**Collaborative robot palletizing cell for carton lines**

**Who needs it and why**
- Builders of packaging lines want a ready station for the end of their own lines.
- Their customers stack cartons by hand and have little floor to spare.

**What it must do**
- Take closed cartons of up to 20 kg, about 320 x 330 mm and 150 to 300 mm high, and stack them on pallets at its left and right.
- Fill 1,100 x 1,300 x 150 mm pallets to 2,200 mm above the floor.
- Handle six cartons a minute.
- Tilt a carton while setting it down beside its neighbours.

**What it must fit**
- Cartons arrive 600 mm above the floor.
- Standing area: 4 x 4 m. Body between the pallets: at most 850 mm wide.
- Complete mass: at most 700 kg.
- The robot station is moved by pallet truck: forks 540 mm over the outside, each 160 mm wide, 1,150 mm long and 85 mm high.
- Supply: 220 V single phase, at most 4,500 W; shop air at 0.6 MPa, 450 l/min.
- Tool mount to ISO 9409-1-50-4-M6, for builders' own tools.

**Safety and surroundings**
- Dry packaging hall, 5 to 40 °C. Robot safety to ISO 10218.
- A full pallet can be changed on one side while the other side is being filled.
- If power fails, neither arm nor carton may fall.
- One person can free someone who is trapped, even without mains.

**Business**
- 150 a year, at a middle price.
- The maker is a machine builder with its own metal shop. Special tooling must pay back at this volume, and its slimmest boring bars reach 60 mm deep.

**Design reasoning**

**The far corner, low and high**

The pallets stand close beside the body, so the farthest carton's centre lies about 1.41 m from the arm's vertical axis. The top of a carton must be reachable from 300 mm (the lowest layer) to 2,200 mm.

I choose links of 800 and 730 mm and a 120 mm wrist offset, which give 1,650 mm from shoulder to tool line. At the far corner the wrist is 1,283 mm out. The links then reach √(1,530² − 1,283²) = 833 mm above or below the shoulder. That is a band of 1,666 mm, and the job needs 1,900.

A fixed post would need links of about 1,600 mm in all, stretched straight at top and bottom. I put the arm on a column that lifts 550 mm instead. The shoulder moves from 1,355 to 1,905 mm, and the pad can reach 2,447 mm at the far corner.

**A narrow body between two pallets**

A cabinet beside the column would push the pallets apart. I place it in front, on a shared base 750 mm wide. The conveyor brings cartons from the rear.

The base has three steel tubes under a 12.7 mm deck. They leave two fork openings, each 273 mm wide and 122 mm high. The middle tube is also the cable duct. Sensor leads cross the openings 1,570 mm from the front, beyond the forks.

**Lifting without dropping**

Arm, column and carton come to an estimated 129 kg, or 1,265 N. A 2.39 N m servo drives a 10 mm lead ball screw through a 2:1 belt: 2π × 4.78 × 0.9 / 0.010 = 2,700 N. A direct drive would halve that and leave little for acceleration.

The belt is the weak link, so the screw has its own brake and encoder. Holding the load takes 1,265 × 0.010 / 2π = 2.0 N m, and this brake gives 4. If the two encoders differ by 1 mm of lift, both brakes close. I expect a fall of about 20 mm, still to be tested.

The column runs on two profile rails behind it. Their plate must be flat, so it is ground separately and bolted between the welded cheeks with shims. Welding it in would spoil the ground face.

**Six joints from three sizes**

A four-axis linkage could stack plumb cartons, but couldn't tilt them. Six joints can. Each has a frameless motor, strain wave reducer, crossed roller bearing and spring-applied brake round a hollow shaft. One size throughout would put shoulder mass at the wrist, so there are three.

With 20 kg at full reach, I estimate these static torques:

- **Shoulder:** 670 N m. The reducer is rated 580 and peaks at 800. The motor gives 6 × 160 × 0.75 = 720, and the brake holds 6 × 160 = 960. If the mains fails in motion, the brake can put all of that on the reducer, so I call for one that may take 1,400 N m in an emergency stop; makers' catalogues allow heavy-duty ones of this size and ratio about 1,500.
- **Elbow:** 302 N m, against 280 rated and 450 peak. The motor gives 3.2 × 120 × 0.75 = 288.
- **First wrist joint:** with the tool plumb, gripper, carton and last joint take 28 kg × 9.81 × 0.12 m = 33 N m, against 64 rated. With the tool level and a carton 300 mm high it is about 100, while the reducer peaks at 105 and the motor gives 0.9 × 100 × 0.75 = 67.5.

Full reach is therefore a pose to pass through, and a full carton must stay well short of level. At the far corner the shoulder needs roughly 670 × 1.40 / 1.65 = 570 N m.

**Holding and freeing the carton**

Side clamps would need room between stacked cartons. A foam vacuum pad, 248 x 318 mm, stays inside the carton's outline. Its 35 holes of 26 mm give 18,600 mm². Lifting 20 kg at 5 m/s² takes 296 N, so it needs at least 16 kPa, and the ejector can pull 85 on a tight surface. What it keeps on leaking cartons, also tilted or swung sideways, has to be measured before release. A vent valve frees the carton at set-down.

**Feeding the cartons**

Fourteen driven rollers stand at 114.3 mm pitch, their tops at 600 mm. A 330 mm carton always rests on at least two. A bar under the end stop leaves 2.5 mm to the roller that runs in there.

**Cables inside, air outside**

Power and bus lines pass through the hollow shafts. The wrist's tube has an 11.1 mm bore, too small for an 8 mm air tube beside a 4.5 mm power line. Air and gripper leads therefore run in a 21 mm hose outside the arm, which means tighter software limits on the joints.

**Stopping, and letting someone go**

Each pallet side has its own guard socket and relay. A zone monitor reads the first three joints and stops the station only if the arm is on the open side or moving toward it.

A stop brakes on a ramp, then removes power after 1 s. The air valve latches, so the vacuum stays on while there is shop air. A power cut may stop the compressor too, and the carton would drop. A vacuum pump with its own battery must take over until the carton is let down by hand; its size and place have to be worked out once the cartons' leakage is measured. A hold-to-run button feeds the brakes from a battery if needed, and one selected axis can be pushed by hand.

**Making 150 a year**

- **Base, cabinet and conveyor frame:** laser-cut plate, bent sheet and sawn tube, welded and powder coated. Threads and the holes in tubes are drilled in jigs.
- **Joint housings:** sand-cast A356, milled at mouth and branch. At 300 to 450 of a size a year, a pattern is cheaper than milling a hollow T from solid.
- **Caps:** moulded ABS, with one tool for each size. Each size is used two or three times in a machine, but whether the tools pay back isn't costed.
- **Shafts, flanges and cones:** turned. The wrist's rotor shaft is 116 mm long and is bored 58 mm from each end, within the boring bar's reach.
- **Bought:** reducers, motors, brakes, rails, screw, rollers and controls.

**Assembly and service**

Weldments come first, then the drives on the bench. The mast is bolted down complete with its carriages, and the column is screwed to their plate. Cabinet and air set follow, then the arm from the foot outward, the gripper, pallet stops and conveyor.

The lift belt and pulleys drop off downward and leave at the rear with the mast in place. With the lift at 430 mm, the carriages are greased through holes in the rail plate.

**Check against the brief**

- **20 kg payload:** to be tested. Held still, no joint passes its reducer's peak, but with the forearm level the elbow sees its full 302 N m even at the far corner, over its rating. Of that, 33 N m come from the wrist's offset and stay, while 269 shrink as the forearm slopes. The controller must therefore use the lift to keep the forearm at least 22° off level while a full carton is set down there, which has to be programmed before release: 269 × cos 22° + 33 = 282 N m, less than 1% over the rating. For the top layer the lift then ends at about 330 mm. The hardest fast moves with a full carton far out may ask 828 N m of the shoulder, over its 800 peak, so the controller must limit acceleration there to what 780 N m at the shoulder allow.
- **Carton sizes and 2,200 mm stack:** met for reach; 231 to 2,447 mm at the far corner, where 300 to 2,200 are needed. Only 247 mm remains above the stack, so far cartons go down first in the top layer.
- **Six a minute:** to be tested. A full lift stroke takes 550 / 170 = 3.2 s, so the column should stay near one height while each upper layer is filled. Fully up, it would leave the forearm level at the far corner of the top layer.
- **Tilting:** met by the six axes; at 12° the first wrist joint needs 33 × cos 12° + 100 × sin 12° = 53 N m, against 64 rated.
- **Infeed at 600 mm:** met; 575 + 50 / 2 = 600 mm.
- **Standing area:** met for the machine without its guards, against 4,000 mm each way; 3,311 mm wide and 3,355 long, or 3,581 wide with the pallet stops drawn out.
- **Body width:** met, 750 mm against 850.
- **Mass:** estimated at 600 kg; to be weighed.
- **Pallet truck:** the forks fit; balance is to be tested.
- **Power:** to be tested. Supplies and motors add up to 3,000 + 750 + 200 + 240 = 4,190 W before losses, so they must not all peak together.
- **Air:** met; the ejector uses 200 l/min at 0.5 MPa, and the shop gives 450 at 0.6.
- **Tool mount:** met; four M6 on a 50 mm circle, a 31.5 mm recess and a 6 mm pin.
- **ISO 10218, pallet change and release:** sockets, relays, zone monitor and release button are drawn; the fence and the light curtains or gates aren't in the model yet. Their safety distances must be worked out within the 4 x 4 m; all of it is to be tested on the first machine.
- **Power failure:** not met yet. The carton hangs on shop air. The model that follows has no vacuum pump yet, and no palletizer may be released without one. If the mains fails in motion, the shoulder's brake can load its reducer with 960 N m; that is over the 800 peak of normal running, but well under the 1,400 called for in an emergency stop.
- **5 to 40 °C:** to be tested. In closed housings the shoulder and elbow motors may hold only about 564 and 226 N m for long. The far corner asks 570 and 282, so the mean torque of a full cycle must be worked out, and the brakes must carry the arm whenever it waits.
- **Price:** not costed; bought parts, shop hours and cap tools must be added up before any tool is ordered.

One more weak spot is the cap bosses on the joint castings, which are thicker than the walls that feed them. I'll have the first ones sectioned.

design.py (build123d, millimetres) builds the pieces and their assembly, and ends with product, the parts list, where each made piece names the folder of its shop programs. Its other words: bodies: what moves as one, the first standing still; joins: how the copies of a body hold; joints: a tree, each at 0 in the pose drawn; stops: copies that meet at the end of a range; couples: gears, screws, belts and cables; cables: drawn only; order: each copy with the way it comes from, and how far; show: about six seconds of the product at work; stands: false if it is held, hung or bolted down; mounted: what a wall, door or bench holds; beside: lies by the product; yearly: how many are made in a year; spec: the ratings, loads, sizes and flows of such a product; drives: what moves each axis; tools: tool points with their payload; tolerances: datums, sizes and fits that matter, by piece. Part 1 of 6:

FILE: design.py
"""Collaborative carton palletizer, 20 kg: a six-axis arm on a lifting column, with cabinet, base, gripper and conveyor."""

import functools
import math
from contextlib import contextmanager
from dataclasses import dataclass

from build123d import *


# ---------------------------------------------------------------- sizes: base
SHEET, BEND_R = 1.9, 2  # cabinet and covers
DECK_W, DECK_L, DECK_T, DECK_Z = 750, 1800, 12.7, 135
BEAM_W, BEAM_H, BEAM_WALL, BEAM_R = 50.8, 101.6, 4.76, 6
BEAM_X, BEAM_Z = (DECK_W - BEAM_W) / 2, DECK_Z - DECK_T - BEAM_H / 2
END_T, END_PITCH = 12.7, 44  # tapped plates that close the beams
PLUG_T, PLUG_HOLE = 6.35, 38
FOOT_YS, FOOT_BOSS_D, FOOT_BOSS_L, PAD_T = (400, 1500), 25, 20, 12.7  # levelling feet
ANCHOR_W, ANCHOR_H, ANCHOR_TOE, ANCHOR_T, ANCHOR_SLOT_ZS = 50, 134, 75, 6.35, (58, 104)
DUCT_X, DUCT_YS, DUCT_PITCH, DUCT_D = -25, (560, 1440, 1735), 40, 28  # the middle beam is the cable duct, to cabinet, air set and conveyor
LIFT_DUCT_Y, SMALL_BUSH = 847, 12.5  # the air tube's way up into the lift housing
AIR_X, AIR_Y, AIR_Z, AIR_W, AIR_H, AIR_FOOT, AIR_T, AIR_SCREW_X = -45, 1330, 120, 270, 220, 40, 3.42, 115  # the air set's stand behind the lift housing
MAINS_GLAND, DECK_EARTH = (20, 480), (120, 770)  # under the cabinet
DISC_D, DISC_T, DISC_CIRCLE = 110, 3.04, 44
PALLET_W, PALLET_L, PALLET_H, PALLET_X, PALLET_Y = 1100, 1300, 150, 930, 975
SLEEVE_W, SLEEVE_H, SLEEVE_L, SLEEVE_PLATE_T = 63.5, 114.3, 400, 9.53
SLEEVE_Y, SLEEVE_Z = PALLET_Y + PALLET_L / 2 + SLEEVE_W / 2, DECK_Z - SLEEVE_H / 2
SLEEVE_BOLTS = [(y, z) for y in (1712, 1762) for z in (-26, 26)]
STOP_X0, STOP_X1, STOP_BOLT_X, STOP_PITCH = 400, 1568, 580, 135  # one pitch further out, the beams take the largest pallet and the fence
STOP_BOLT_XS, NUT_STRIP_T, NUT_PLATE_T = (STOP_BOLT_X, STOP_BOLT_X + STOP_PITCH), 9.53, 12.7
STOP_Y = SLEEVE_Y + (SLEEVE_W - BEAM_W) / 2 - BEAM_WALL
STOP_PAD_X, STOP_PAD_W, STOP_PAD_H, STOP_PAD_T = 1380, 120, 75, 7.94  # flush with the sleeve, so that the pallet seats square
PALLET_SENSOR_Y, SENSOR_BOSS_L, SENSOR_L = 1570, 15, 40  # sunk in the side beams, and screwed in from outside
CONDUIT, CONDUIT_WALL = 38.1, 2  # their leads cross the fork openings in steel tubes, beyond the forks' reach
CONDUIT_Z, CONDUIT_L = DECK_Z - DECK_T - CONDUIT / 2, BEAM_X - BEAM_W / 2 - BEAM_H / 2

# ---------------------------------------------------------------- sizes: cabinet (heights from the deck)
CAB_W, CAB_H, CAB_Y0, CAB_Y1, HOOD_Y1 = 370, 805, 5, 838, 1240
CORNER_X, CORNER_Y = 25, 28  # the front's two bevels
SLOPE_Z, SLOPE_ANGLE = 693, 57
CAB_FOOT, CAB_SCREW_X, CAB_SCREW_YS = 36, 163, (88, 812)
DOOR_Y0, DOOR_Y1, DOOR_Z0, DOOR_Z1, DOOR_GAP, DOOR_DEPTH = 110, 797, 50, 766, 3, 24
PIVOT_IN, PIVOT_BACK, LUG_T = 14, 17, 9.53  # from the opening's outer rear corner
PIVOT_SHOULDER = 6  # the pivot screws' heads stand clear of the door's flanges, and its weight keeps it on the washer
DOOR_SWING = math.degrees(math.atan2(PIVOT_BACK, PIVOT_IN) + math.acos(PIVOT_IN / math.hypot(PIVOT_IN, PIVOT_BACK)))
LOCK_Y, LOCK_Z, LOCK_W, LOCK_H, LOCK_RISE = 172, 408, 28, 152, 50
BUTTON_HOLE, BUTTON_PITCH, BUTTON_ROWS = 22.3, 60, (40, 96)  # IEC 60947-5-1, 22 mm
ISOLATOR_Z, ISOLATOR_HOLE = 606, 26
VENT_Z, VENT_W, VENT_HOLE, FAN_HOLE = 184, 148, 114, 52.5
GLAND_Y, GLAND_Z, GAUGE_Y = 72, 52, 700
RELEASE_SPOT = (-100, 330)  # the brake release button, on the roof behind the pod
POD_W, POD_L, POD_D, POD_R, POD_Y, POD_ANGLE, POD_T = 320, 260, 52, 14, 80, 49, 1.52
SCREEN_W, SCREEN_H, SCREEN_UP, SCREEN_BODY = 296, 229, 133, (250, 172, 152)
SCREEN_HOLES = [(x, y) for x in (-90, 90) for y in (160, 220)]
PANEL_Y, PANEL_Z, PANEL_W, PANEL_H, PANEL_T, SPACER_L = 460, 408, 640, 680, 2.66, 15  # mounting plate
PANEL_HOLES = [(u, v) for u in (-300, 300) for v in (-326, 326)]
DIN_VS, DIN_L, DIN_SCREW_US = (245, 130), 560, (-265, 0, 265)  # EN 60715, 35 x 7.5
HOOD_FLANGE, HOOD_SCREW_X, HOOD_SCREW_ZS, HOOD_LAP = 24, 169, (70, (CAB_H - SHEET) / 2, CAB_H - SHEET - 70), 32
COVER_PLAY = 0.5  # at each side of the rear cover, for paint and bends
UNITS = {  # on the mounting plate: place, width, height and depth
    "Robot controller": (-130, -210, 300, 200, 150), "Arm power supply": (175, -255, 230, 110, 70), "Lift servo drive": (250, -60, 55, 170, 170),
    "Braking resistor": (125, -60, 60, 200, 40), "Lift braking resistor": (-140, -55, 165, 60, 30),
}
AIR_UNITS = {"Filter regulator": (75, 20, 80, 150, 60), "Vacuum solenoid valve": (-60, 35, 110, 40, 35)}  # the same, on the air set's stand
MODULES = {  # on the mounting rails: rail, places, width and depth
    "Main breaker": (0, (-235,), 36, 72), "Control breaker": (0, (-195,), 36, 72), "Contactor": (0, (-130, -80, -30), 45, 86), "Safety relay": (0, (17,), 45, 114),
    "Control power supply": (0, (130,), 63, 114), "Conveyor breaker": (0, (195,), 36, 72), "I/O module": (1, (-140,), 120, 62), "Terminal block": (1, (40,), 124, 46), "Arm breaker": (1, (150,), 36, 72),
    "Guard relay": (0, (53, 77), 22.5, 114), "Hold breaker": (1, (118,), 18, 72), "Arm contactor": (1, (256,), 45, 86), "Lift brake relay": (1, (-69,), 18, 72),
    "Zone monitor": (0, (256,), 45, 114), "Backup battery": (1, (-241,), 78, 114), "Release converter": (1, (-41,), 32, 102),
}
EARTH_SPOT, WALL_STUD_X, DOOR_STUD_Y, STUD_Z, STUD_FLANGE, LUG_RING_T = (255, 305), 130, 700, 700, 0.8, 1.6  # earth studs
WIRE_WAY = (-95, 450, 110, 200)  # x, z, width and height of the window between cabinet and lift
FEED_Z, AIR_CROSS_Z, CLIP_PEG = 270, 145, 5  # the drag chain's feeds: their bush in the cabinet's back, and the air tube's run across it
TUBE_CLIPS = [(DUCT_X, 70, 0), (-85, AIR_CROSS_Z, 90)]  # x, z and turn

# ---------------------------------------------------------------- sizes: lift
STROKE, LIMIT_TRIP, OVERRUN = 550, 2, 6  # past each end of the stroke, first the limit switch trips and then the buffer is met
BUFFER_H, BUFFER_GIVE, SOLE_T = 20, 10, 19.05  # nut, carriages and chain stay clear while a buffer gives so much
COLUMN_W, COLUMN_WALL, COLUMN_R, COLUMN_Y, COLUMN_Z1, LID_T = 215.9, 4.76, 6, 970, 1145, 15.88
COLUMN_Z0 = DECK_Z + SOLE_T + BUFFER_H + OVERRUN
ADAPTER_T, RISER_W, RISER_L, RISER_H, RISER_BOX, RISER_BOX_Y, RISER_BOLT = 12.7, 200, 245, 40, 60, 96, 78
HOSE_PORT_Y, HOSE_PORT_Z, WAY_W, RISER_HOLE, FOOT_PILOT = 112, 30, 50, 44, 80
DOWEL, DOWEL_SLIP, DOWEL_IN, RISER_PINS = 8, 8.03, 10, [(-RISER_BOLT, 0), (RISER_BOLT, 0)]  # they keep the arm's zero when it is lifted off
PIN_SLOT_L, PIN_DEPTH = 12, DOWEL_IN + 2  # the second pin stands in a slot, and only stops the riser turning
CARRIAGE_W, CARRIAGE_T, CARRIAGE_Z0, CARRIAGE_Z1 = 280, 16, COLUMN_Z0, 360
CARRIAGE_Y = COLUMN_Y + COLUMN_W / 2
RAIL_X, RAIL_Z0, RAIL_L, RAIL_PITCH, BLOCK_ZS, BLOCK_H, BLOCK_HOLE = 80, 155, 780, 60, (215, 325), 36, 17.5  # size 25 profile rail
CARRIAGE_MID = sum(BLOCK_ZS) / 2
COLUMN_BOLTS = [(x, z) for x in (-88, 88) for z in (*BLOCK_ZS, CARRIAGE_MID)]  # next to the column's corners
RAIL_ZS = [RAIL_Z0 + RAIL_L / 2 + RAIL_PITCH * k for k in range(-6, 7)]
RAIL_W, RAIL_PIN, NIPPLE_X, GREASE_LIFT = 23, 5, 29, 430  # the right rail lies on three pins; with the lift at that height, a grease gun reaches the carriages from the rear
MAST_W, MAST_T, MAST_Z1, CHEEK_T = 300, 15.6, 930, 9.53
SHIM_W, SHIM_L, SHIM_T = 30, 35, 1  # a shim at each screw, picked from 0.3 to 2, takes up what the welded cheeks are off
MAST_PLATE_W = MAST_W - 2 * SHIM_T
MAST_Y, MAST_Z0, SOLE_Y0, SOLE_Y1 = CARRIAGE_Y + CARRIAGE_T + BLOCK_H, DECK_Z + SOLE_T, 858, 1234
MAST_BOLTS = [(x, y) for x in (-130, 130) for y in (880, 965, 1050)]
CHEEK_BOLT_ZS = range(215, MAST_Z1, 115)  # the ground mast plate is bolted between the cheeks, once they are welded
SCREW_RISE, SCREW_LEAD = 34, 10  # 25 x 10 ball screw in BK20 and BF20 blocks
SCREW_Y = MAST_Y + MAST_T + SCREW_RISE
FIXED_Z, FLOAT_Z, SUPPORT_HOLE_X, FIXED_HOLE_Z = 212, 892, 35, 9.5
STUB_D, STUB_L, STUB_BRAKE_H, STUB_BRAKE_CIRCLE, BRAKE_PLATE_T, BRAKE_PLATE_X = 15, 14, 24, 28, 6.35, 28  # a second brake on the screw itself, should the belt fail
RING_R, RING_H, RING_HUB, RING_GAP = 31, 6, 2, 0.5  # the screw's own encoder, by which the drive sees that it has
READER_L, READER_W, READER_H, READER_SCREWS, READER_LEAD_X = 24, 30, 8, [(-50, -9), (-50, 9)], -72
NUT_Z, BRACKET_W, BRACKET_H, NUT_CIRCLE, NUT_SEAT = 296, 64, 48, 25.5, 40.1
BRACKET_BOLTS = [(x, NUT_Z - BRACKET_H / 2 + z) for x in (-18, 18) for z in (-13, 13)]
NUT_ANGLES = (0, 45, 135, 180, 225, 315)
SERVO_X, SERVO_Y, SERVO_HOLE, SHELF_Z, SHELF_T, PULLEY_Z = 98.3, 1189, 31.8, 185, 7.94, 158  # for a 350-5M belt
SCREW_Z0 = PULLEY_Z + 0.5  # short of the pulley's face, so that the washer clamps pulley and encoder ring
PULLEY_H, BELT_WAY_W, BELT_WAY_Z = 20, 90, 186  # belt and pulleys drop off their shafts above the deck, and come out at the rear
LIMIT_X, FLAG_W = -124, 16  # the switches sense a steel bolt's head on the carriage plate
LIMIT_ZS = (CARRIAGE_MID - LIMIT_TRIP - FLAG_W / 2, CARRIAGE_MID + STROKE + LIMIT_TRIP + FLAG_W / 2)
CHEEK_PORT, SADDLE_Y, SADDLE_PITCH = (1205, 600), 1050, 48  # the mast's cables run outside the left cheek
CHAIN_X, CHAIN_MOVING, CHAIN_FIXED, COLUMN_PORT_Z = -129, (1040, 275), (890, 500), 205  # drag chain; its fixed end is the nearer to the cabinet, so that no feed crosses what moves
CHAIN_LINES = {"air": (8, -5, -5), "power": (7, 4.5, -4), "bus": (4, 5, 4), "safe": (3, 0.5, 2.5), "switch": (3, -5, 4), "vent": (3, -1, 7.5)}  # diameter, x, and how far outward in the chain's loop

# ---------------------------------------------------------------- sizes: arm
SHOULDER_Z, UPPER_ARM, FOREARM, FLANGE_DROP = 1355, 800, 730, 120
TURN, RAISE, HANG = 1.5, 36.5, -66.5
JOINT_GAP, BAND_T, BAND_SEAT_W, PILOT, SINK, LEAD_IN, DRAFT = 1, 1, 9.525, 2, 0.3, 0.6, 0.018
UPPER_TUBE, FORE_TUBE = (114.3, 4.76), (88.9, 3.175)
SHOULDER_CONE, ELBOW_CONE, FORE_CONE, WRIST_COLLAR = 100, 44, 50, 12
REGISTERS, LINK_PIN, ODD_SCREW = {UPPER_TUBE: 40, FORE_TUBE: 30}, 5, 6  # the cones' bonded length in each tube, the pins that clock them, and the degrees by which one screw clocks a spigot
FOOT_CIRCLE, FOOT_FLOOR, FOOT_PIN_ANGLE = 60, 14, 30  # six M10 and a dowel
CAP_GASKET_W, CAP_GASKET_H = 3, 3
CAP_GAP = 0.75 * CAP_GASKET_H
UPPER_CLAMPS, FORE_CLAMPS, HOSE_D = (285, 580), (280, 565), 21


@dataclass(frozen=True)
class Size:
    """One size of joint. z runs from the housing's mouth to its cap, x along its branch."""

    name: str
    r: float
    wall: float
    top: float
    seam: tuple  # height of the cap's edge at the branch, in the middle and at the back
    facet: float
    blend: float
    branch_r: float
    branch_z: float
    branch_l: float
    socket_r: float  # all sizes from here on are inside the housing
    spigot_l: float
    spigot_wall: float
    rim_screws: tuple  # thread, length, count
    seal_r: float
    flange_t: float
    gear: int
    ratio: int
    gear_r: float
    spline: tuple  # bore radius, outer radius, width
    race: tuple  # radius, width
    brim_t: float
    gear_screws: tuple  # thread, length, count, circle radius
    output_screws: tuple
    casing_r: float
    casing_t: float
    ledge_t: float
    notch: tuple  # in the ledge, for the motor's leads: width, and the radius that its round end is centred on
    stator: tuple  # radius, bore radius, stack, end winding
    bearing: tuple  # name, bore radius, outer radius
    clip: tuple  # DIN 9925 snap ring: the groove's radius and width, the ring's section
    nose_seat: float  # radius of the seal between rotor shaft and output flange
    shaft_bore: float
    tube: tuple  # diameters: outside and bore as sold, both ends, journal
    brake: tuple  # radius, height, screw circle radius, screw length
    posts: tuple  # circle radius, lower and upper length
    cap_screws: tuple  # thread, length, circle radius, boss radius
    cable: float
    phase_pitch: float  # of the motor's terminals on the drive board

    bore = property(lambda s: s.r - s.wall)
    spline_z = property(lambda s: s.flange_t - JOINT_GAP)
    recess_z = property(lambda s: s.spline_z - NOSE_SEAL_W)
    race_z = property(lambda s: s.spline_z + s.spline[2])
    brim_z = property(lambda s: s.race_z + s.race[1])
    casing_z = property(lambda s: s.brim_z + s.brim_t)
    skirt_z = property(lambda s: s.brim_z - PILOT)
    skirt_r = property(lambda s: min(s.gear_r + 2.5, s.bore - 0.4))
    ledge_z = property(lambda s: s.casing_z + s.casing_t)
    web_z = property(lambda s: s.casing_z + 8)
    spring_z = property(lambda s: s.casing_z + 0.5 - SPRING_GAP)
    seal_z = property(lambda s: s.spring_z - 2)
    stack_z = property(lambda s: s.web_z + 2 + s.stator[3])
    bell_z = property(lambda s: s.stack_z + s.stator[2] + s.stator[3] + 4)
    brake_z = property(lambda s: s.bell_z + 8)
    hub_z = property(lambda s: s.brake_z + 0.3 * s.brake[1])
    reader_z = property(lambda s: s.brake_z + s.posts[1])
    ring_z = property(lambda s: s.reader_z - 8.5)
    board_z = property(lambda s: s.reader_z + BOARD_T + s.posts[2])
    plug_r = property(lambda s: 0.9 * s.posts[0] - 1)
    board_r = property(lambda s: s.posts[0] + 5)
    bell_circle = property(lambda s: (s.casing_r + s.stator[0]) / 2)
    o_ring = property(lambda s: round(s.spline[0] + s.output_screws[3] - CLEAR[s.output_screws[0]] / 2 - CORD))
    rim_o_ring = property(lambda s: round(s.race[0] + s.gear_screws[3] - CLEAR[s.gear_screws[0]] / 2 - CORD))


BOARD_T, BEARING_W, SPRING_GAP, NOSE_SEAL_W, GUIDE_SEAT, GUIDE_W = 1.6, 7, 2, 4, 0.3, 6
CORD, GROOVE_W, GROOVE_DEPTH = 1, 1.4, 0.75  # the O-rings on both faces of a reducer
DIAPHRAGM_T, DIAPHRAGM_BACK, RELIEF, WEB_Z = 0.6, 0.4, 1, -JOINT_GAP - 2  # the flexspline's diaphragm, the casing's relief over it, and the outer face of the output flange's web
LARGE = Size("Shoulder", 94, 6, 228, (188, 178, 136), 14, 5, 86, 88, 118, 79, 18, 10, (6, 16, 12), 84, 8, 40, 160, 85, (51, 66, 24), (70, 30), 4, (6, 55, 12, 79), (6, 45, 16, 61),
             66, 8, 10, (19.05, 73.5), (57.5, 37.5, 32, 7), ("6808", 20, 26), (19.25, 1.6, 2.3, 1.5), 24, 16, (28.575, 23.812, 27, 28), (45, 22, 40, 30), (51, 35, 12), (4, 12, 84, 6), 7, 17)
MEDIUM = Size("Elbow", 84, 6, 200, (176, 162, 124), 12, 4, 78, 93, 116, 71, 18, 10, (6, 16, 12), 74, 8, 32, 120, 71, (40.5, 55, 20), (58, 24), 4, (5, 45, 12, 66), (5, 40, 16, 50),
              56, 8, 10, (19.05, 63.5), (47, 30.5, 26, 7), ("6808", 20, 26), (19.25, 1.6, 2.3, 1.5), 24, 16, (28.575, 23.812, 27, 28), (45, 22, 40, 30), (51, 35, 12), (4, 12, 74, 6), 7, 17)
SMALL = Size("Wrist", 51, 4, 152, (110, 101, 72), 8, 4, 46, 51, 68, 41, 13, 6, (4, 10, 8), 43.5, 5, 20, 100, 45, (25.5, 34.5, 14), (35, 18), 3, (3, 35, 12, 42), (3, 25, 16, 31),
             36.5, 6, 8, (12.7, 38.5), (30, 19.5, 26, 5), ("6804", 10, 16), (9.6, 1.3, 1.75, 1.2), 13, 7.75, (14.287, 11.112, 13.4, 14), (27, 15, 23, 20), (32, 25, 8), (3, 10, 44, 4), 4.5, 5.4)
HEAT_POST_W, HEAT_POST_T, HEAT_POST_Y, HEAT_SCREW_X, SPREADER_T = 31.75, 9.525, 61.5, 9, 4.76  # the heat's way from a shoulder board's bridge to its end bell
GAP_PAD_W, GAP_PAD_L, GAP_PAD_T, GAP_PAD_Y, GAP_PAD_ROOM = 50, 12, 5, 30, 4.5
FUSE_X, FUSE_W, FUSE_SCREW_Y = -66, 16, 18  # the wrists' fuse, on the corner housing's ledge
CAP_FLOOR, TERMINAL_Y, PIGTAIL_Y, PIGTAIL_IN = 3, 42, 27.5, 2
ENCODER_ANGLE, BRAKE_LEAD_ANGLE, LINK_PORTS = 205, 270, {"power": (0, 0.45), "bus": (-24, -0.55)}  # plugs on a drive board
SAFE_ANGLES = (20, 160)  # the safety bus's plugs on a large reader board, to the branch and to the shaft
CAP_ANGLES, BRAKE_ANGLES, POST_ANGLES, BELL_ANGLES, LEAD_ANGLE = (60, 180, 300), (0, 120, 240), (45, 135, 225, 315), (20, 110, 200, 290), 90

# ---------------------------------------------------------------- sizes: gripper and conveyor
TOOL_CIRCLE, TOOL_PILOT, TOOL_RECESS, TOOL_PIN = 25, 31.5, 15.75, 6  # ISO 9409-1-50-4-M6
STEM_L, STEM_D, STEM_FLANGE = 108, 30, 10
GRIP_W, GRIP_L, GRIP_H, VALVE_PLATE_T, FOAM_T, GASKET_T, GASKET_GAP = 250, 320, 36, 7.94, 18, 1, 0.8
GRIP_WALL, GRIP_END, GRIP_RIB_Y, GRIP_CORNER, GRIP_TOP, GRIP_SKIN, VALVE_FLOOR, AIR_NOTCH = 4, 10, 63, 16, 6, 2.5, 3, (48, 32, 14)
END_CHAMBER_L = GRIP_L / 2 - GRIP_END - GRIP_RIB_Y - GRIP_WALL / 2
CHAMBERS = [(0, 2 * GRIP_RIB_Y - GRIP_WALL, GRIP_TOP)] + [(side * (GRIP_L / 2 - GRIP_END - END_CHAMBER_L / 2), END_CHAMBER_L, GRIP_SKIN) for side in (-1, 1)]  # y, length and roof
VALVE_SPOTS = [(44 * i, 42 * k) for i in range(-2, 3) for k in range(-3, 4)]
GRIP_BOLTS = [(x, y) for x in (-118, 118) for y in (-GRIP_RIB_Y, GRIP_RIB_Y)] + [(x, y) for x in (-118, -40, 40, 118) for y in (-155, 155)]  # from above, so that the pad stays on its plate
GRIP_HEAD, GRIP_HEAD_DEPTH, SUCTION_YS, SUCTION_D = 7.5, 4.4, (-8, 8), 12
EJECTOR_X, AIR_PORT_Y, EXHAUST_Y, EJECTOR_SCREW_Y, SWITCH_SPOT = -84, -40, 40, 18, (56, 30)
BREAKER_X = 100  # the valve that lets air into the chamber to free the carton
HOSE_CLIP = (70, -48)
CARTON_W, CARTON_L = 320, 330
CONV_Y0, CONV_L, CONV_GAP, CONV_TOP, CHANNEL_W, CHANNEL_H, CHANNEL_WALL = 1720, 1560, 512, 610, 57.15, 139.7, 3.175
ROLLER_D, ROLLER_Z, ROLLER_PITCH, ROLLERS = 50, 575, 114.3, 14
ROLLER_YS = [CONV_Y0 + CONV_L / 2 + ROLLER_PITCH * (k - (ROLLERS - 1) / 2) for k in range(ROLLERS)]
SPROCKET_XS, SPROCKET_TEETH, SPROCKET_HUB, CHAIN_PITCH, CHAIN_H, CHAIN_W = (-244, -224), 12, 17, 12.7, 11.8, 17  # ISO 606 08B-1
SPROCKET_R = CHAIN_PITCH / 2 / math.sin(math.pi / SPROCKET_TEETH)
SPROCKET_ROOT, SPROCKET_TIP = SPROCKET_R - 4.25, SPROCKET_R + 2.8
WEB_T, WEB_YS = 9.53, (4.765, CONV_L / 2, CONV_L - 4.765)
LEG, LEG_WALL, LEG_X, LEG_YS, LEG_Z0, TIE_ZS = 38.1, 2, 286, (1840, 2140, 3170), 50, (94, 286)
CHANNEL_Z = CONV_TOP - CHANNEL_H
MOTOR_RISE, MOTOR_PLATE_T, DRIVE_SPAN = 102, 9.53, 254  # twenty pitches of the chain
MOTOR_Z = TIE_ZS[1] + LEG / 2 + MOTOR_PLATE_T + MOTOR_RISE
DRIVE_SLOPE = math.degrees(math.asin((ROLLER_Z - MOTOR_Z) / DRIVE_SPAN))
MOTOR_Y = ROLLER_YS[0] + DRIVE_SPAN * math.cos(math.radians(DRIVE_SLOPE))
TRAY_X, TRAY_Z, ROLLER_GAP, CASE_W, CASE_D, CASE_COVER_YS = -208.5, 536, 2, 80, 26, (1885, 1985)  # guards round the chains
MOTOR_BOLTS, MOTOR_EARTH = [(x, y) for x in (-190, -125) for y in (-62, 62)], (-30, -80)
END_STOP_T, END_STOP_H, END_STOP_FOOT, GUSSET_X, EYE_Y = 3.04, 55, 42, 125, 1975
NIP_BAR_W, NIP_BAR_T = 22.225, 9.525  # under the end stop: it leaves 2.5 to the roller that runs in there


# ---------------------------------------------------------------- features
UP, DOWN = (Align.CENTER, Align.CENTER, Align.MIN), (Align.CENTER, Align.CENTER, Align.MAX)
PITCH = {3: 0.5, 4: 0.7, 5: 0.8, 6: 1, 8: 1.25, 10: 1.5, 12: 1.75}
CLEAR = {3: 3.4, 4: 4.5, 5: 5.5, 6: 6.6, 8: 9, 10: 11, 12: 13.5}
HEAD = {3: 5.5, 4: 7, 5: 8.5, 6: 10, 8: 13, 10: 16, 12: 18}
KEY = {3: 2.5, 4: 3, 5: 4, 6: 5, 8: 6, 10: 8, 12: 10}
CLINCH = {4: (5.4, 7.9, 2), 6: (8.7, 11, 4)}  # hole, body, height
ALONG_X, AGAINST_X, ALONG_Y, AGAINST_Y, FLIP = Rot(0, 90, 0), Rot(0, -90, 0), Rot(-90, 0, 0), Rot(90, 0, 0), Rot(180, 0, 0)


def sin(angle):
    return math.sin(math.radians(angle))


def cos(angle):
    return math.cos(math.radians(angle))


def square(half, other=None):
    return [(x, y) for x in (-half, half) for y in (-(other or half), other or half)]


def spots(points, z=0, turn=Rot()):
    return [Pos(x, y, z) * turn for x, y in points]


def within(frame, where):
    return [frame * place for place in where]


def at_angles(r, angles, z=0, turn=Rot()):
    return [Rot(0, 0, a) * Pos(r, 0, z) * turn for a in angles]


def on_circle(r, count, z=0, turn=Rot()):
    return at_angles(r, [(k + 0.5) * 360 / count for k in range(count)], z, turn)


def broken(profile):
    """A corner (r, z, c) becomes a chamfer of c."""
    points = []
    for k, (r, z, *c) in enumerate(profile):
        for other in (profile[k - 1], profile[(k + 1) % len(profile)]) if c else ():
            share = c[0] / math.dist((r, z), other[:2])
            points.append((r + (other[0] - r) * share, z + (other[1] - z) * share))
        points += [] if c else [(r, z)]
    return points


def outline(points, plane=Plane.XY):
    with BuildSketch(plane) as sketch:
        Polygon(*broken(points), align=None)
    return sketch.sketch


def rounded(w, h, r, at=(0, 0), plane=Plane.XY):
    with BuildSketch(plane) as sketch:
        with Locations(at):
            RectangleRounded(w, h, r)
    return sketch.sketch


def strip(points, t, r, plane):
    """The section of a bent sheet whose middle runs through the points."""
    with BuildSketch(plane) as sketch:
        with BuildLine():
            FilletPolyline(*points, radius=r + t / 2)
        trace(line_width=t)
    return sketch.sketch


def turn_round(profile, mode=Mode.ADD):
    revolve(outline(profile, Plane.XZ), Axis.Z, mode=mode)


def ring(r0, r1, z0, z1, mode=Mode.ADD):
    turn_round([(r0, z0), (r1, z0), (r1, z1), (r0, z1)], mode)


def block(x0, x1, y0, y1, z0, z1, mode=Mode.ADD):
    with Locations((x0, y0, z0)):
        Box(x1 - x0, y1 - y0, z1 - z0, align=Align.MIN, mode=mode)


def blocks(places, w, l, h, mode=Mode.ADD):
    with Locations(*places):
        Box(w, l, h, align=UP, mode=mode)


def bosses(places, d, h):
    with Locations(*places):
        Cylinder(d / 2, h, align=UP)


def hexagon(across, z0, z1, mode=Mode.ADD):
    with BuildSketch(Plane.XY.offset(z0)) as sketch:
        RegularPolygon(across / 2, 6, major_radius=False)
    extrude(sketch.sketch, z1 - z0, mode=mode)


def drill(places, d, depth):
    with Locations(*places):
        Cylinder(d / 2, depth, align=DOWN, mode=Mode.SUBTRACT)


def cut_round(places, profile):
    with BuildPart() as tool:
        turn_round(profile)
    with Locations(*places):
        add(tool.part, mode=Mode.SUBTRACT)


def tap_blind(places, d, depth):
    core, floor = (d - PITCH[d]) / 2, depth + 3 * PITCH[d]
    cut_round(places, [(0, 0), (d / 2, 0), (d / 2, -depth), (core, -depth), (core, -floor), (0, -floor - core * 0.6)])


def drill_blind(places, d, depth):
    cut_round(places, [(0, 0), (d / 2, 0), (d / 2, -depth), (0, -depth - 0.3 * d)])


def countersink(places, d, depth):
    """For ISO 10642 heads, whose tops lie at the places."""
    head, hole = 1.12 * d, CLEAR[d] / 2
    cut_round(places, [(0, 1), (head + 1, 1), (hole, hole - head), (hole, -depth), (0, -depth)])


def slots(places, length, d, depth):
    with BuildPart() as tool:
        with BuildSketch():
            SlotOverall(length, d)
        extrude(amount=-depth)
    with Locations(*places):
        add(tool.part, mode=Mode.SUBTRACT)


def box_tube(w, h, wall, r, length):
    extrude(rounded(w, h, r), length)
    extrude(rounded(w - 2 * wall, h - 2 * wall, r - wall), length, mode=Mode.SUBTRACT)


def tapped(places, d, depth, pitch=None, male=False):
    """The threads of a bought piece, each running along its place's -z."""
    return [{"male": male, "d": d, "pitch": pitch or PITCH[d], "from": list(p.position), "to": list((p * Pos(0, 0, -depth)).position)} for p in places]


# ---------------------------------------------------------------- standard parts
def make_cap_screw(d, length):
    with BuildPart() as part:
        turn_round([(0, -length), (d / 2, -length, d / 10), (d / 2, 0), (HEAD[d] / 2, 0), (HEAD[d] / 2, d, d / 12), (0, d)])
        hexagon(KEY[d], 0.45 * d, d, Mode.SUBTRACT)
    return part.part


def make_set_screw(d, length):
    with BuildPart() as part:
        turn_round([(0, -length), (d / 2, -length, d / 6), (d / 2, 0), (0, 0)])
        hexagon(d / 2, -d / 2, 0, Mode.SUBTRACT)
    return part.part


def make_button_screw(d, length):
    r, h = 0.95 * d if d < 6 else 0.875 * d, 0.55 * d
    with BuildPart() as part:
        turn_round([(0, -length), (d / 2, -length, d / 10), (d / 2, 0), (r, 0), (r, 0.15 * h), (0.85 * r, 0.5 * h), (0.45 * r, h), (0, h)])
        hexagon(0.62 * d, 0.4 * h, h, Mode.SUBTRACT)
    return part.part


def make_sunk_screw(d, length):
    with BuildPart() as part:
        turn_round([(0, -length), (d / 2, -length, d / 10), (d / 2, -0.62 * d), (1.12 * d, 0), (0, 0)])
        hexagon(0.65 * d, -0.44 * d, 0, Mode.SUBTRACT)
    return part.part


def make_nut(d, across, h):
    with BuildPart() as part:
        hexagon(across, 0, h)
        drill([Pos(0, 0, h)], d, h)
    return part.part


def make_ring(r0, r1, h):
    with BuildPart() as part:
        ring(r0, r1, 0, h)
    return part.part


def make_dowel(d, length):
    with BuildPart() as part:
        turn_round([(0, 0), (d / 2, 0, d / 10), (d / 2, length, d / 10), (0, length)])
    return part.part


def make_hex_bolt(d, length, across, h):
    with BuildPart() as part:
        turn_round([(0, -length), (d / 2, -length, d / 10), (d / 2, 0), (0, 0)])
        hexagon(across, 0, h)
    return part.part


def make_weld_stud():
    with BuildPart() as part:
        turn_round([(0, 0), (3.75, 0), (3.75, STUD_FLANGE), (3, STUD_FLANGE), (3, 12, 0.6), (0, 12)])
    return part.part


def make_clinch_nut(d):
    hole, body, h = CLINCH[d]
    with BuildPart() as part:
        turn_round([(d / 2, -0.9), (hole / 2, -0.9), (hole / 2, 0), (body / 2, 0), (body / 2, h), (d / 2, h)])
    return part.part


def make_wave_spring(r0, r1, waves):
    """Of 0.4 strip, 3 high when it is free; drawn 0.3 into the bearing."""
    swing = (SPRING_GAP + 0.3 - 0.4) / 2
    wave = lambda r: Edge.make_spline([Vector(r * cos(a), r * sin(a), swing + swing * cos(waves * a)) for a in range(0, 360, 15)], periodic=True)
    with BuildPart() as part:
        extrude(Face.make_surface_from_curves(wave(r0), wave(r1)), 0.4, dir=(0, 0, 1))
    return part.part


def make_snap_ring(r, width, t):
    with BuildPart() as part:
        ring(r, r + width, 0, t)
        block(0, r + width, -1.5, 1.5, 0, t, Mode.SUBTRACT)
    return part.part


def make_o_ring(bore):
    with BuildPart() as part:
        Torus((bore + CORD) / 2, CORD / 2)
    return part.part


def make_lip_seal(shaft, seat, w):
    """Its open side, z = w, faces the grease. Free sizes: lip and rim both press."""
    z, lip, rim = w - 2, shaft - 0.2, seat + 0.2
    with BuildPart() as part:
        turn_round([(shaft + 1.5, 0), (rim, 0), (rim, w), (seat - 1.5, w), (seat - 1.5, 1.5), (shaft + 1.2, 1.5), (shaft + 1, z), (lip, z), (lip, z - 1)])
    return part.part


def make_cable_bush(d, length):
    with BuildPart() as part:
        turn_round([(d / 2 - 1.5, -length), (d / 2 + 0.02, -length, 0.6), (d / 2 + 0.02, 0), (d / 2 + 2.5, 0), (d / 2 + 2.5, 2, 0.6), (d / 2 - 1.5, 2, 1)])
    return part.part


def make_standoff(length):
    with BuildPart() as part:
        hexagon(5, 0, length)
        bosses([FLIP], 3, 6)
        drill([Pos(0, 0, length)], 3, 6)
    return part.part


def make_levelling_foot(d, disc, stem):
    with BuildPart() as part:
        turn_round([(0, 0), (d / 2, 0), (d / 2, 0.6 * disc), (11, disc), (6, disc), (6, stem, 1), (0, stem)])
        hexagon(18, disc, disc + 8)
    return part.part


def make_proximity_switch(length):
    with BuildPart() as part:
        turn_round([(0, -length), (6, -length, 0.5), (6, 0), (4, 0), (4, 12), (0, 12)])
        hexagon(17, 0, 4)
    return part.part


def make_gland(thread, bore=0):
    with BuildPart() as part:
        turn_round([(0, -10), (thread / 2, -10), (thread / 2, 0), (thread / 2 + 2, 0), (thread / 2 + 2, 26, 3), (0, 26)])
        hexagon(thread + 5, 0, 5)
        hexagon(thread + 5, 10, 20)
        if bore:
            drill([Pos(0, 0, 26)], bore, 36)
    return part.part


# ---------------------------------------------------------------- arm: housings and links
def branch_mouth(s):
    """The end of a housing's branch; z points out of it."""
    return Pos(s.branch_l, 0, s.branch_z) * ALONG_X


def rim_places(s, r):
    """The radial screws that hold a spigot in a socket whose mouth lies at z = 0. One stands out of step, so that they fit one way only."""
    count = s.rim_screws[2]
    return at_angles(r, [(k + 0.5) * 360 / count + ODD_SCREW * (k == 0) for k in range(count)], -s.spigot_l / 2, ALONG_X)


def rim_heads(s, socket_r=None):
    return rim_places(s, (socket_r or s.socket_r) + s.branch_r - s.socket_r - BAND_T - SINK)


def seam_z(s, x):
    front, middle, back = s.seam
    return middle + (front - back) / 2 * x / s.r + ((front + back) / 2 - middle) * (x / s.r) ** 2


def cap_side(s, lift=0, land=1):
    """All that lies on the cap's side of the seam, seen along y."""
    edge, reach = [(x, seam_z(s, x) + lift) for x in (s.r + 3, 0, -s.r - 3)], s.r + 3 + land
    with BuildSketch(Plane.XZ) as sketch:
        with BuildLine():
            ThreePointArc(*edge)
            Polyline(edge[2], (-reach, edge[2][1]), (-reach, s.top + 60), (reach, s.top + 60), (reach, edge[0][1]), edge[0])
        make_face()
    return sketch.sketch


def cap_seats(s):
    """The tops of the three bosses that carry the cap."""
    r = s.cap_screws[2]
    return [Rot(0, 0, a) * Pos(r, 0, round(seam_z(s, r * cos(a))) + 7) for a in CAP_ANGLES]


def cap_boss(s, seat, rise=0):
    """A boss on the housing's wall: it grows out of the wall on a slope."""
    circle, r = s.cap_screws[2:]
    with BuildPart() as boss:
        with Locations(seat * Pos(0, 0, rise)):
            Cylinder(r, 4 * r + 2 + rise, align=DOWN)
        extrude(outline([(-r, -3 * r - 2), (r, -4 * r - 2), (-r, -4 * r - 2)], Plane(seat * Plane.XZ.location)), r, both=True, mode=Mode.SUBTRACT)
    return boss.part


def tee(s, z0, z1):
    """Drum and branch, solid, with the blend between them."""
    with BuildPart() as part:
        bosses([Pos(0, 0, z0 - 10)], 2 * s.r, z1 - z0 + 10)
        bosses([branch_mouth(s) * FLIP], 2 * s.branch_r, s.branch_l)
        fillet([edge for edge in part.edges() if edge.geom_type == GeomType.BSPLINE], s.blend)
        blocks([Pos(0, 0, z0) * FLIP], 3 * s.r, 3 * s.r, 10, Mode.SUBTRACT)
    return part.part


def housing_body(s):
    """The T-shaped casting with its machined mouth, ledge and socket, before any hole."""
    mouth, reach = branch_mouth(s), s.branch_l
    with BuildPart() as room:
        Cylinder(s.bore, s.top, align=UP)
        bosses([mouth * FLIP * Pos(0, 0, s.spigot_l + 1)], 2 * (s.branch_r - s.wall), reach - s.spigot_l - 1)
        ring(s.casing_r + 0.02, s.r - 1, s.ledge_z, s.ledge_z + s.ledge_t, Mode.SUBTRACT)
    solid = tee(s, 0, s.top)
    with BuildPart() as part:
        add(solid)
        extrude(cap_side(s), s.r + 5, both=True, mode=Mode.SUBTRACT)
        add(room.part, mode=Mode.SUBTRACT)
        drill([mouth], 2 * s.socket_r, s.spigot_l + 1)
        cut_round([mouth], band_seat(s, s.branch_r))
        for place, r in ((mouth, s.socket_r), (FLIP, s.bore)):
            cut_round([place], [(0, 0), (r + LEAD_IN, 0), (r - 1, -1 - LEAD_IN), (0, -1 - LEAD_IN)])
        for seat in cap_seats(s):
            add(cap_boss(s, seat))
    return part.part


def band_seat(s, r):
    inner, outer = r - BAND_T, r - BAND_T + BAND_SEAT_W
    return [(inner, 0), (outer, 0), (outer, 1 - s.spigot_l), (inner, 1 - s.spigot_l)]


def make_housing(s):
    d, _, count, circle = s.gear_screws
    with BuildPart() as part:
        add(housing_body(s))
        countersink([branch_mouth(s) * p for p in rim_heads(s)], s.rim_screws[0], s.wall + 1)
        drill(on_circle(circle, count, s.ledge_z, FLIP), d, s.ledge_t)
        slots(at_angles(s.notch[1] - s.notch[0] / 2, [LEAD_ANGLE], s.ledge_z + s.ledge_t), 2 * s.notch[0], s.notch[0], s.ledge_t)
        tap_blind(cap_seats(s), s.cap_screws[0], s.cap_screws[1] - 2)
    return part.part


FUSE_SEAT = Pos(FUSE_X, 0, MEDIUM.ledge_z + MEDIUM.ledge_t)


def make_fuse_holder():
    with BuildPart() as part:
        extrude(rounded(FUSE_W, 22, 2), 30)
        extrude(rounded(10, 24, 4, (0, FUSE_SCREW_Y - 7)), 3)
        drill([Pos(0, FUSE_SCREW_Y, 3)], CLEAR[4], 3)
    return part.part


def make_corner_housing():
    """The elbow's casting again, with a second socket in its mouth for the forearm."""
    s = MEDIUM
    with BuildPart() as part:
        add(housing_body(s))
        cut_round([FLIP], band_seat(s, s.r))
        countersink([branch_mouth(s) * p for p in rim_heads(s)] + [FLIP * p for p in corner_heads()], s.rim_screws[0], s.wall + 1)
        drill([FUSE_SEAT * Pos(0, FUSE_SCREW_Y, 0)], 4, s.ledge_t)
        tap_blind(cap_seats(s), s.cap_screws[0], s.cap_screws[1] - 2)
    return part.part


def corner_heads():
    return rim_places(MEDIUM, MEDIUM.r - BAND_T - SINK)


def cap_skin(s, wall):
    """The cap's drum with its bevelled rim and slanted facet, less a wall."""
    bevel, slant = s.r / 20, math.degrees(math.atan(s.facet / s.r))
    with BuildPart() as part:
        Cone(s.r - wall + DRAFT * s.seam[1], s.r - wall - DRAFT * (s.top - wall - s.seam[1]), s.top - wall, align=UP)
        blocks([Pos(0, 0, s.top - wall) * Rot(0, -slant, 0) * Pos(-s.r, 0, 0)], 2 * s.r, 3 * s.r, s.r, Mode.SUBTRACT)
        rim = [e for e in part.edges() if e.geom_type != GeomType.LINE and e.center().Z > s.top / 2]
        chamfer(rim, bevel - wall / 2)
    return part.part


def cap_wells(s):
    """The wells that the cap's screws lie in."""
    half, out = HEAD[s.cap_screws[0]] / 2 + 0.2, s.r - 3.4 - s.cap_screws[2]
    with BuildPart() as part:
        for seat in cap_seats(s):
            extrude(rounded(half + out, 2 * half, 1.5, ((out - half) / 2, 0), Plane(seat * Pos(0, 0, CAP_FLOOR))), 90, taper=-math.degrees(DRAFT))
    return part.part


def make_cap(s):
    d, _, _, r = s.cap_screws
    wall, half, skin = s.wall / 4 + 1.5, HEAD[d] / 2 + 2, cap_skin(s, 0)
    with BuildPart() as part:
        add(skin)
        add(cap_skin(s, wall), mode=Mode.SUBTRACT)
        extrude(cap_side(s, CAP_GAP), s.r + 5, both=True, mode=Mode.INTERSECT)
        for seat in cap_seats(s):
            extrude(rounded(4 * r, 2 * half, 3.3, (2 * r - half, 0), Plane(seat)), 90, taper=-math.degrees(DRAFT))
        add(skin, mode=Mode.INTERSECT)
        add(cap_wells(s), mode=Mode.SUBTRACT)
        drill([seat * Pos(0, 0, CAP_FLOOR) for seat in cap_seats(s)], CLEAR[d], CAP_FLOOR)
    return part.part


def make_cap_gasket(s):
    """A foam strip stuck on the housing's edge, at its free height."""
    with BuildPart() as part:
        ring(s.r - CAP_GASKET_W, s.r, 0, s.top)
        extrude(cap_side(s), s.r + 5, both=True, mode=Mode.INTERSECT)
        extrude(cap_side(s, CAP_GASKET_H), s.r + 5, both=True, mode=Mode.SUBTRACT)
    return part.part


def make_seal_band(s, r):
    # Drawn stretched onto its seat; it is moulded 3 % smaller
    with BuildPart() as part:
        ring(r - BAND_T, r, 1 - s.spigot_l, 0)
    return part.part


def spigot(s, r, z=0):
    """From the bore's mouth round to the shoulder of a spigot that fits a socket of radius r."""
    return [(r - s.spigot_wall, z - s.spigot_l), (r - 0.03, z - s.spigot_l, 0.8), (r - 0.03, z)]

def cone_profile(s, socket_r, rim_r, neck_r, length, tube):
    """A link's end: spigot, rim, cone, and a register that is bonded in the tube."""
    r, seat, end = tube[0] / 2, tube[0] / 2 - tube[1] - 0.15, length + REGISTERS[tube]
    inner, way = socket_r - s.spigot_wall, min(seat - 4, socket_r - s.spigot_wall)
    rim = [(rim_r, 0), (rim_r, 6)] if neck_r == rim_r else [(rim_r, 0), (rim_r, 9, 4), (neck_r, 9)]
    knee = 0 if neck_r < rim_r else 6 + (length - 6) * (rim_r - 6 - inner) / (rim_r - r)
    hollow = [(way, length), (min(inner, neck_r - 6), 9 if neck_r < rim_r else knee)] + ([(neck_r - 6, 0), (inner, 0)] if neck_r < rim_r else []) if way < inner else []
    return spigot(s, socket_r) + rim + [(r, length), (seat, length), (seat, end, 0.8), (way, end)] + hollow


CONES = {
    "Shoulder cone": (LARGE, LARGE.socket_r, LARGE.branch_r, LARGE.branch_r, SHOULDER_CONE, UPPER_TUBE),
    "Elbow cone": (MEDIUM, MEDIUM.socket_r, MEDIUM.branch_r, MEDIUM.branch_r, ELBOW_CONE, UPPER_TUBE),
    "Forearm cone": (MEDIUM, MEDIUM.bore, MEDIUM.r, 58, FORE_CONE, FORE_TUBE),
    "Wrist collar": (SMALL, SMALL.socket_r, SMALL.branch_r, SMALL.branch_r, WRIST_COLLAR, FORE_TUBE),
}
UPPER_TUBE_L = UPPER_ARM - LARGE.branch_l - SHOULDER_CONE - ELBOW_CONE - MEDIUM.branch_l
FORE_TUBE_L = FOREARM - MEDIUM.branch_z - FORE_CONE - WRIST_COLLAR - SMALL.branch_l


def link_pins(tube, z):
    return at_angles(tube[0] / 2, (0, 180), z, ALONG_X)


def make_cone(name):
    s, socket_r, _, _, length, tube = CONES[name]
    with BuildPart() as part:
        turn_round(cone_profile(*CONES[name]))
        drill(rim_places(s, socket_r), s.rim_screws[0], s.spigot_wall + 1)
        drill(link_pins(tube, length + REGISTERS[tube] / 2), LINK_PIN, tube[0] / 4)
    return part.part


def tube_pins(section, length):
    return link_pins(section, REGISTERS[section] / 2) + link_pins(section, length - REGISTERS[section] / 2)


def make_tube(section, length):
    with BuildPart() as part:
        ring(section[0] / 2 - section[1], section[0] / 2, 0, length)
        drill(tube_pins(section, length), LINK_PIN, section[1] + 1)
    return part.part


def socket(s):
    """From the band's shoulder round to the bore of a turned socket whose mouth lies at z = 0."""
    return [(s.branch_r, 1 - s.spigot_l), (s.branch_r - BAND_T, 1 - s.spigot_l), (s.branch_r - BAND_T, 0), (s.socket_r, 0, 0.5)]


FOOT_H = SHOULDER_Z - LARGE.branch_z - JOINT_GAP - COLUMN_Z1 - ADAPTER_T - RISER_H


def foot_profile():
    s, h = LARGE, FOOT_H
    return [(WAY_W / 2, -h - 3), (FOOT_PILOT / 2 - 0.03, -h - 3, 0.8), (FOOT_PILOT / 2 - 0.03, -h), (s.branch_r + 5, -h), (s.branch_r + 5, 8 - h), (s.branch_r, 26 - h)] + socket(s) + [(s.socket_r, FOOT_FLOOR - h), (WAY_W / 2, FOOT_FLOOR - h)]


def foot_bolts(z):
    return at_angles(FOOT_CIRCLE, range(0, 360, 60), z)


def foot_pin(z):
    return at_angles(FOOT_CIRCLE, [FOOT_PIN_ANGLE], z)


def make_foot():
    with BuildPart() as part:
        turn_round(foot_profile())
        countersink(rim_heads(LARGE), LARGE.rim_screws[0], LARGE.wall + 1)
        drill(foot_bolts(FOOT_FLOOR - FOOT_H), CLEAR[10], FOOT_FLOOR)
        drill(foot_pin(FOOT_FLOOR - FOOT_H), DOWEL_SLIP, FOOT_FLOOR)
    return part.part


TOOL_FLANGE_L = FLANGE_DROP - SMALL.branch_z - JOINT_GAP


def tool_flange_profile():
    s, h = SMALL, TOOL_FLANGE_L
    nose = [(11, 6.2 - h), (TOOL_RECESS, 6.2 - h), (TOOL_RECESS, -h, 1), (TOOL_PILOT - 0.01, -h, 1), (TOOL_PILOT - 0.01, 26 - h), (s.branch_r - 4, 26 - h, 2), (s.branch_r, -22)]
    return nose + socket(s) + [(s.socket_r, -16), (s.socket_r - 6, -34), (22, -34), (22, 18 - h), (11, 18 - h)]


def make_tool_flange():
    with BuildPart() as part:
        turn_round(tool_flange_profile())
        countersink(rim_heads(SMALL), SMALL.rim_screws[0], SMALL.wall + 1)
        tap_blind(on_circle(TOOL_CIRCLE, 4, -TOOL_FLANGE_L, FLIP), 6, 12)
        drill_blind(at_angles(TOOL_CIRCLE, [90], -TOOL_FLANGE_L, FLIP), TOOL_PIN, 9)
    return part.part


def make_hose_clamp(tube):
    """A worm-drive band with its screw's housing, for the corrugated hose's holder."""
    r = tube[0] / 2
    with BuildPart() as part:
        ring(r, r + 0.8, -6, 6)
        blocks(at_angles(r + 0.4, [70], 0, ALONG_X), 13, 24, 11)
    return part.part


def make_hose_holder(tube):
    r = tube[0] / 2
    with BuildPart() as part:
        block(r - 2, r + 16, -11, 11, -15, 15)
        bosses([Pos(r + 26, 0, -15)], HOSE_D + 15, 30)
        drill([Pos(r + 26, 0, 15)], HOSE_D + 1, 30)
        drill([Pos(0, 0, 15)], 2 * r, 30)
        ring(r - 1, r + 0.8, -6, 6, Mode.SUBTRACT)
    return part.part


def make_hose_clip():
    with BuildPart() as part:
        block(-11, 11, -11, 11, 0, 14)
        bosses([Pos(-11, 0, 26) * ALONG_X], HOSE_D + 9, 22)
        drill([Pos(11, 0, 26) * ALONG_X], HOSE_D + 1, 22)
        drill([FLIP], 4, 10)
    return part.part


# ---------------------------------------------------------------- arm: the drive in each housing
def output_flange_profile(s):
    """Its recess locates the circular spline by the outside, clear of the teeth."""
    floor, pilot, top, tube = -JOINT_GAP, s.spline[1] + 0.01, s.spline_z + PILOT, s.tube[2] / 2 + 0.03
    face = [(s.seal_r, floor), (s.seal_r, top, 0.8), (pilot, top, 0.4), (pilot, s.spline_z)]
    return spigot(s, s.socket_r, floor) + face + [(s.nose_seat, s.spline_z, 0.4), (s.nose_seat, s.recess_z), (tube, s.recess_z), (tube, WEB_Z), (s.socket_r - s.spigot_wall, WEB_Z)]


def make_output_flange(s):
    d, _, count, circle = s.output_screws
    with BuildPart() as part:
        turn_round(output_flange_profile(s))
        drill([Pos(0, 0, -JOINT_GAP) * p for p in rim_places(s, s.socket_r)], s.rim_screws[0], s.spigot_wall + 1)
        drill(on_circle(circle, count, s.spline_z), CLEAR[d], s.spline_z - WEB_Z)
    return part.part


def output_tube_profile(s):
    """One shoulder stops on the output flange, and the encoder's ring on the other."""
    r, bore, end, journal = (d / 2 for d in s.tube)
    top = s.ring_z + 7
    return [(bore, WEB_Z), (end, WEB_Z, 0.4), (end, s.recess_z), (r, s.recess_z), (r, s.ring_z - 5), (journal, s.ring_z - 4), (journal, s.ring_z + 3),
            (journal - 0.1, s.ring_z + 3.6), (end, s.ring_z + 3.6), (end, top, 0.4), (bore, top)]


def make_output_tube(s):
    with BuildPart() as part:
        turn_round(output_tube_profile(s))
    return part.part


def o_ring_groove(bore, z):
    middle = (bore + CORD) / 2
    ring(middle - GROOVE_W / 2, middle + GROOVE_W / 2, z - GROOVE_DEPTH, z + GROOVE_DEPTH, Mode.SUBTRACT)


def race_line(s, off):
    """The V of the crossed rollers, from the output side to the brim."""
    r, w = s.race[0] + off, s.race[1]
    return [(r, s.race_z), (r, s.race_z + 0.4 * w), (r + 0.1 * w, s.race_z + w / 2), (r, s.race_z + 0.6 * w)]


def make_circular_spline(s):
    d, _, count, circle = s.output_screws
    with BuildPart() as part:
        ring(s.spline[0], s.spline[1], s.spline_z, s.race_z)
        o_ring_groove(s.o_ring, s.spline_z)
        drill(on_circle(circle, count, s.race_z), CLEAR[d], s.spline[2])
    return part.part


def inner_ring_holes(s):
    return on_circle(s.output_screws[3], s.output_screws[2], s.race_z, FLIP)


def make_inner_ring(s):
    with BuildPart() as part:
        turn_round(race_line(s, -0.03) + [(s.race[0] - 0.03, s.brim_z - 1), (s.spline[0] + 1, s.brim_z - 1), (s.spline[0] + 1, s.race_z)])
        drill(inner_ring_holes(s), s.output_screws[0], 0.6 * s.race[1])
    return part.part


def make_outer_ring(s):
    d, _, count, circle = s.gear_screws
    with BuildPart() as part:
        turn_round(race_line(s, 0.03) + [(s.race[0] + 0.03, s.brim_z), (s.gear_r, s.brim_z), (s.gear_r, s.race_z, 0.5)])
        drill(on_circle(circle, count, s.brim_z), CLEAR[d], s.race[1])
    return part.part


def make_flexspline(s):
    """A thin cup, a diaphragm that flexes with it, and a rigid rim."""
    d, _, count, circle = s.gear_screws
    r, z, rim, skin = s.spline[0], s.spline_z + PILOT + 1, s.race[0], s.casing_z - DIAPHRAGM_BACK
    cup = [(r - 1, skin), (r - 1, z), (r - 0.1, z), (r - 0.1, s.race_z), (r - 0.4, s.race_z + 2), (r - 0.4, skin - DIAPHRAGM_T)]
    with BuildPart() as part:
        turn_round(cup + [(rim, skin - DIAPHRAGM_T), (rim, s.brim_z), (s.gear_r, s.brim_z), (s.gear_r, s.casing_z), (rim, s.casing_z), (rim, skin)])
        o_ring_groove(s.rim_o_ring, s.casing_z)
        drill(on_circle(circle, count, s.casing_z), CLEAR[d], s.brim_t)
    return part.part


def make_wave_generator(s):
    r, z = s.spline[0] - 1.1, s.spline_z + PILOT + 2
    with BuildPart() as part:
        with BuildSketch(Plane.XY.offset(z)):
            Ellipse(r, r - 0.8)
        extrude(amount=s.race_z - z)
        ring(0.72 * r, 0.8 * r, z, z + 2, Mode.SUBTRACT)
        drill([Pos(0, 0, s.race_z)], 2 * s.bearing[1] - 1, s.race_z)
    return part.part


def seal_boss(s):
    return s.bearing[2] + 3.5


def casing_recesses(s):
    """Radius and floor of the seat that takes the reducer's rim and outer ring, and of the relief over its diaphragm."""
    return (s.gear_r + 0.01, s.casing_z), (s.race[0], s.casing_z + RELIEF)


def casing_profile(s):
    """The front bearing floats on a wave spring; the boss on the reducer's side holds a lip seal."""
    seat = s.bearing[2]
    r, boss, web = s.stator[0] + 0.025, s.seal_z - BEARING_W, seat - 3.8
    outside = [(seal_boss(s), boss, 0.5), (seal_boss(s), s.skirt_z), (s.skirt_r, s.skirt_z), (s.skirt_r, s.ledge_z, 0.4), (s.casing_r - 0.01, s.ledge_z), (s.casing_r - 0.01, s.bell_z, 0.8)]
    inside = [(r, s.bell_z, 0.5), (r, s.stack_z), (r - 1.5, s.stack_z), (r - 1.5, s.web_z), (seat, s.web_z, 0.4), (seat, s.spring_z), (web, s.spring_z), (web, s.seal_z), (seat, s.seal_z)]
    return [(seat, boss, 0.6)] + outside + inside


def lead_port(s):
    return Rot(0, 0, LEAD_ANGLE) * Pos(s.casing_r, 0, s.bell_z - 4 - s.stator[3] / 2) * ALONG_X


def make_casing(s):
    d, _, count, circle = s.gear_screws
    with BuildPart() as part:
        turn_round(casing_profile(s))
        for r, floor in casing_recesses(s):
            ring(seal_boss(s), r, s.skirt_z, floor, Mode.SUBTRACT)
        turn_round([(s.gear_r - 1, s.skirt_z), (s.gear_r + LEAD_IN, s.skirt_z), (s.gear_r - 1, s.skirt_z + LEAD_IN + 1)], Mode.SUBTRACT)
        drill(on_circle(circle, count, s.ledge_z), CLEAR[d], s.casing_t)
        tap_blind(at_angles(s.bell_circle, BELL_ANGLES, s.bell_z), 3, 9)
        drill([lead_port(s)], s.stator[3], s.casing_r - s.stator[0] + 1)
    return part.part


def make_stator(s):
    r, bore, stack, winding = s.stator
    z0, z1, c = s.stack_z, s.stack_z + stack, winding / 3
    with BuildPart() as part:
        turn_round([(bore, z0), (bore + 1.5, z0), (bore + 1.5, z0 - winding, c), (r - 2.5, z0 - winding, c), (r - 2.5, z0), (r, z0), (r, z1), (r - 2.5, z1), (r - 2.5, z1 + winding, c), (bore + 1.5, z1 + winding, c), (bore + 1.5, z1), (bore, z1)])
        blocks(on_circle(bore, 18, z0), 2.4, 1.5, stack, Mode.SUBTRACT)
    return part.part


def make_rotor(s):
    r = s.stator[1] - 0.5
    with BuildPart() as part:
        ring(s.bearing[1] + 1.775, r, s.stack_z, s.stack_z + s.stator[2])
        blocks(on_circle(r, 20, s.stack_z), 4, 1, s.stator[2], Mode.SUBTRACT)
    return part.part


def bearing_zs(s):
    return s.spring_z + SPRING_GAP, s.brake_z - BEARING_W


def shaft_profile(s):
    r, (front, rear) = s.bearing[1], bearing_zs(s)
    nose, wave, tail, hub, guide = s.recess_z + 0.5, s.spline_z + PILOT + 2, s.ring_z + 3, r - (0.485 if s is SMALL else 0.48), s.shaft_bore + GUIDE_SEAT
    gear_end = [(r - 1, nose, 0.4), (r - 1, wave - 1), (hub, wave), (hub, s.race_z), (r - 0.2, s.race_z), (r - 0.2, s.race_z + 2), (r - 0.02, s.race_z + 3), (r - 0.02, front - 1), (r + 0.005, front - 0.5), (r + 0.005, front + BEARING_W)]
    middle = [(r + 1.75, front + BEARING_W), (r + 1.75, s.stack_z - 3), (r + 3, s.stack_z - 3), (r + 3, s.stack_z), (r + 1.75, s.stack_z), (r + 1.75, rear, 0.3)]
    brake_end = [(r + 0.005, rear), (r + 0.005, s.hub_z - 1), (r - 0.15, s.hub_z), (hub, s.hub_z), (hub, s.ring_z), (r - 1, s.ring_z), (r - 1, tail, 0.3)]
    return [(s.shaft_bore, nose)] + gear_end + middle + brake_end + [(guide, tail), (guide, tail - GUIDE_W), (s.shaft_bore, tail - GUIDE_W)]


def make_rotor_shaft(s):
    with BuildPart() as part:
        turn_round(shaft_profile(s))
        ring(s.clip[0], s.bearing[2], s.brake_z, s.brake_z + s.clip[1], Mode.SUBTRACT)
    return part.part


def make_bearing_ring(s, outer):
    _, bore, r = s.bearing
    split = bore + (1.93 if outer else 1.87)
    race = [(split, 0), (split, 2), (split + 1.5, BEARING_W / 2), (split, BEARING_W - 2), (split, BEARING_W)]
    with BuildPart() as part:
        turn_round(race + ([(r, BEARING_W, 0.3), (r, 0, 0.3)] if outer else [(bore, BEARING_W), (bore, 0)]))
    return part.part


def bell_profile(s):
    """The rear bearing is the fixed one: its outer ring lies between this shoulder and the brake, its inner ring between the shaft's shoulder and a snap ring."""
    seat, pilot, z, rear = s.bearing[2], s.stator[0], s.bell_z, bearing_zs(s)[1]
    return [(seat - 2.5, z - 3), (pilot, z - 3, 0.5), (pilot, z), (s.casing_r - 0.01, z), (s.casing_r - 0.01, s.brake_z, 0.5), (seat, s.brake_z, 0.4), (seat, rear), (seat - 2.5, rear)]


def heat_screws(z):
    return spots([(x, HEAT_POST_Y) for x in (-HEAT_SCREW_X, HEAT_SCREW_X)], z)


def make_end_bell(s):
    with BuildPart() as part:
        turn_round(bell_profile(s))
        drill(at_angles(s.bell_circle, BELL_ANGLES, s.brake_z), CLEAR[3], 8)
        drill(at_angles(s.posts[0], POST_ANGLES, s.brake_z) + at_angles(s.brake[2], BRAKE_ANGLES, s.brake_z), 3, 11)
        if s is LARGE:
            drill(heat_screws(s.brake_z), 5, 8)
    return part.part
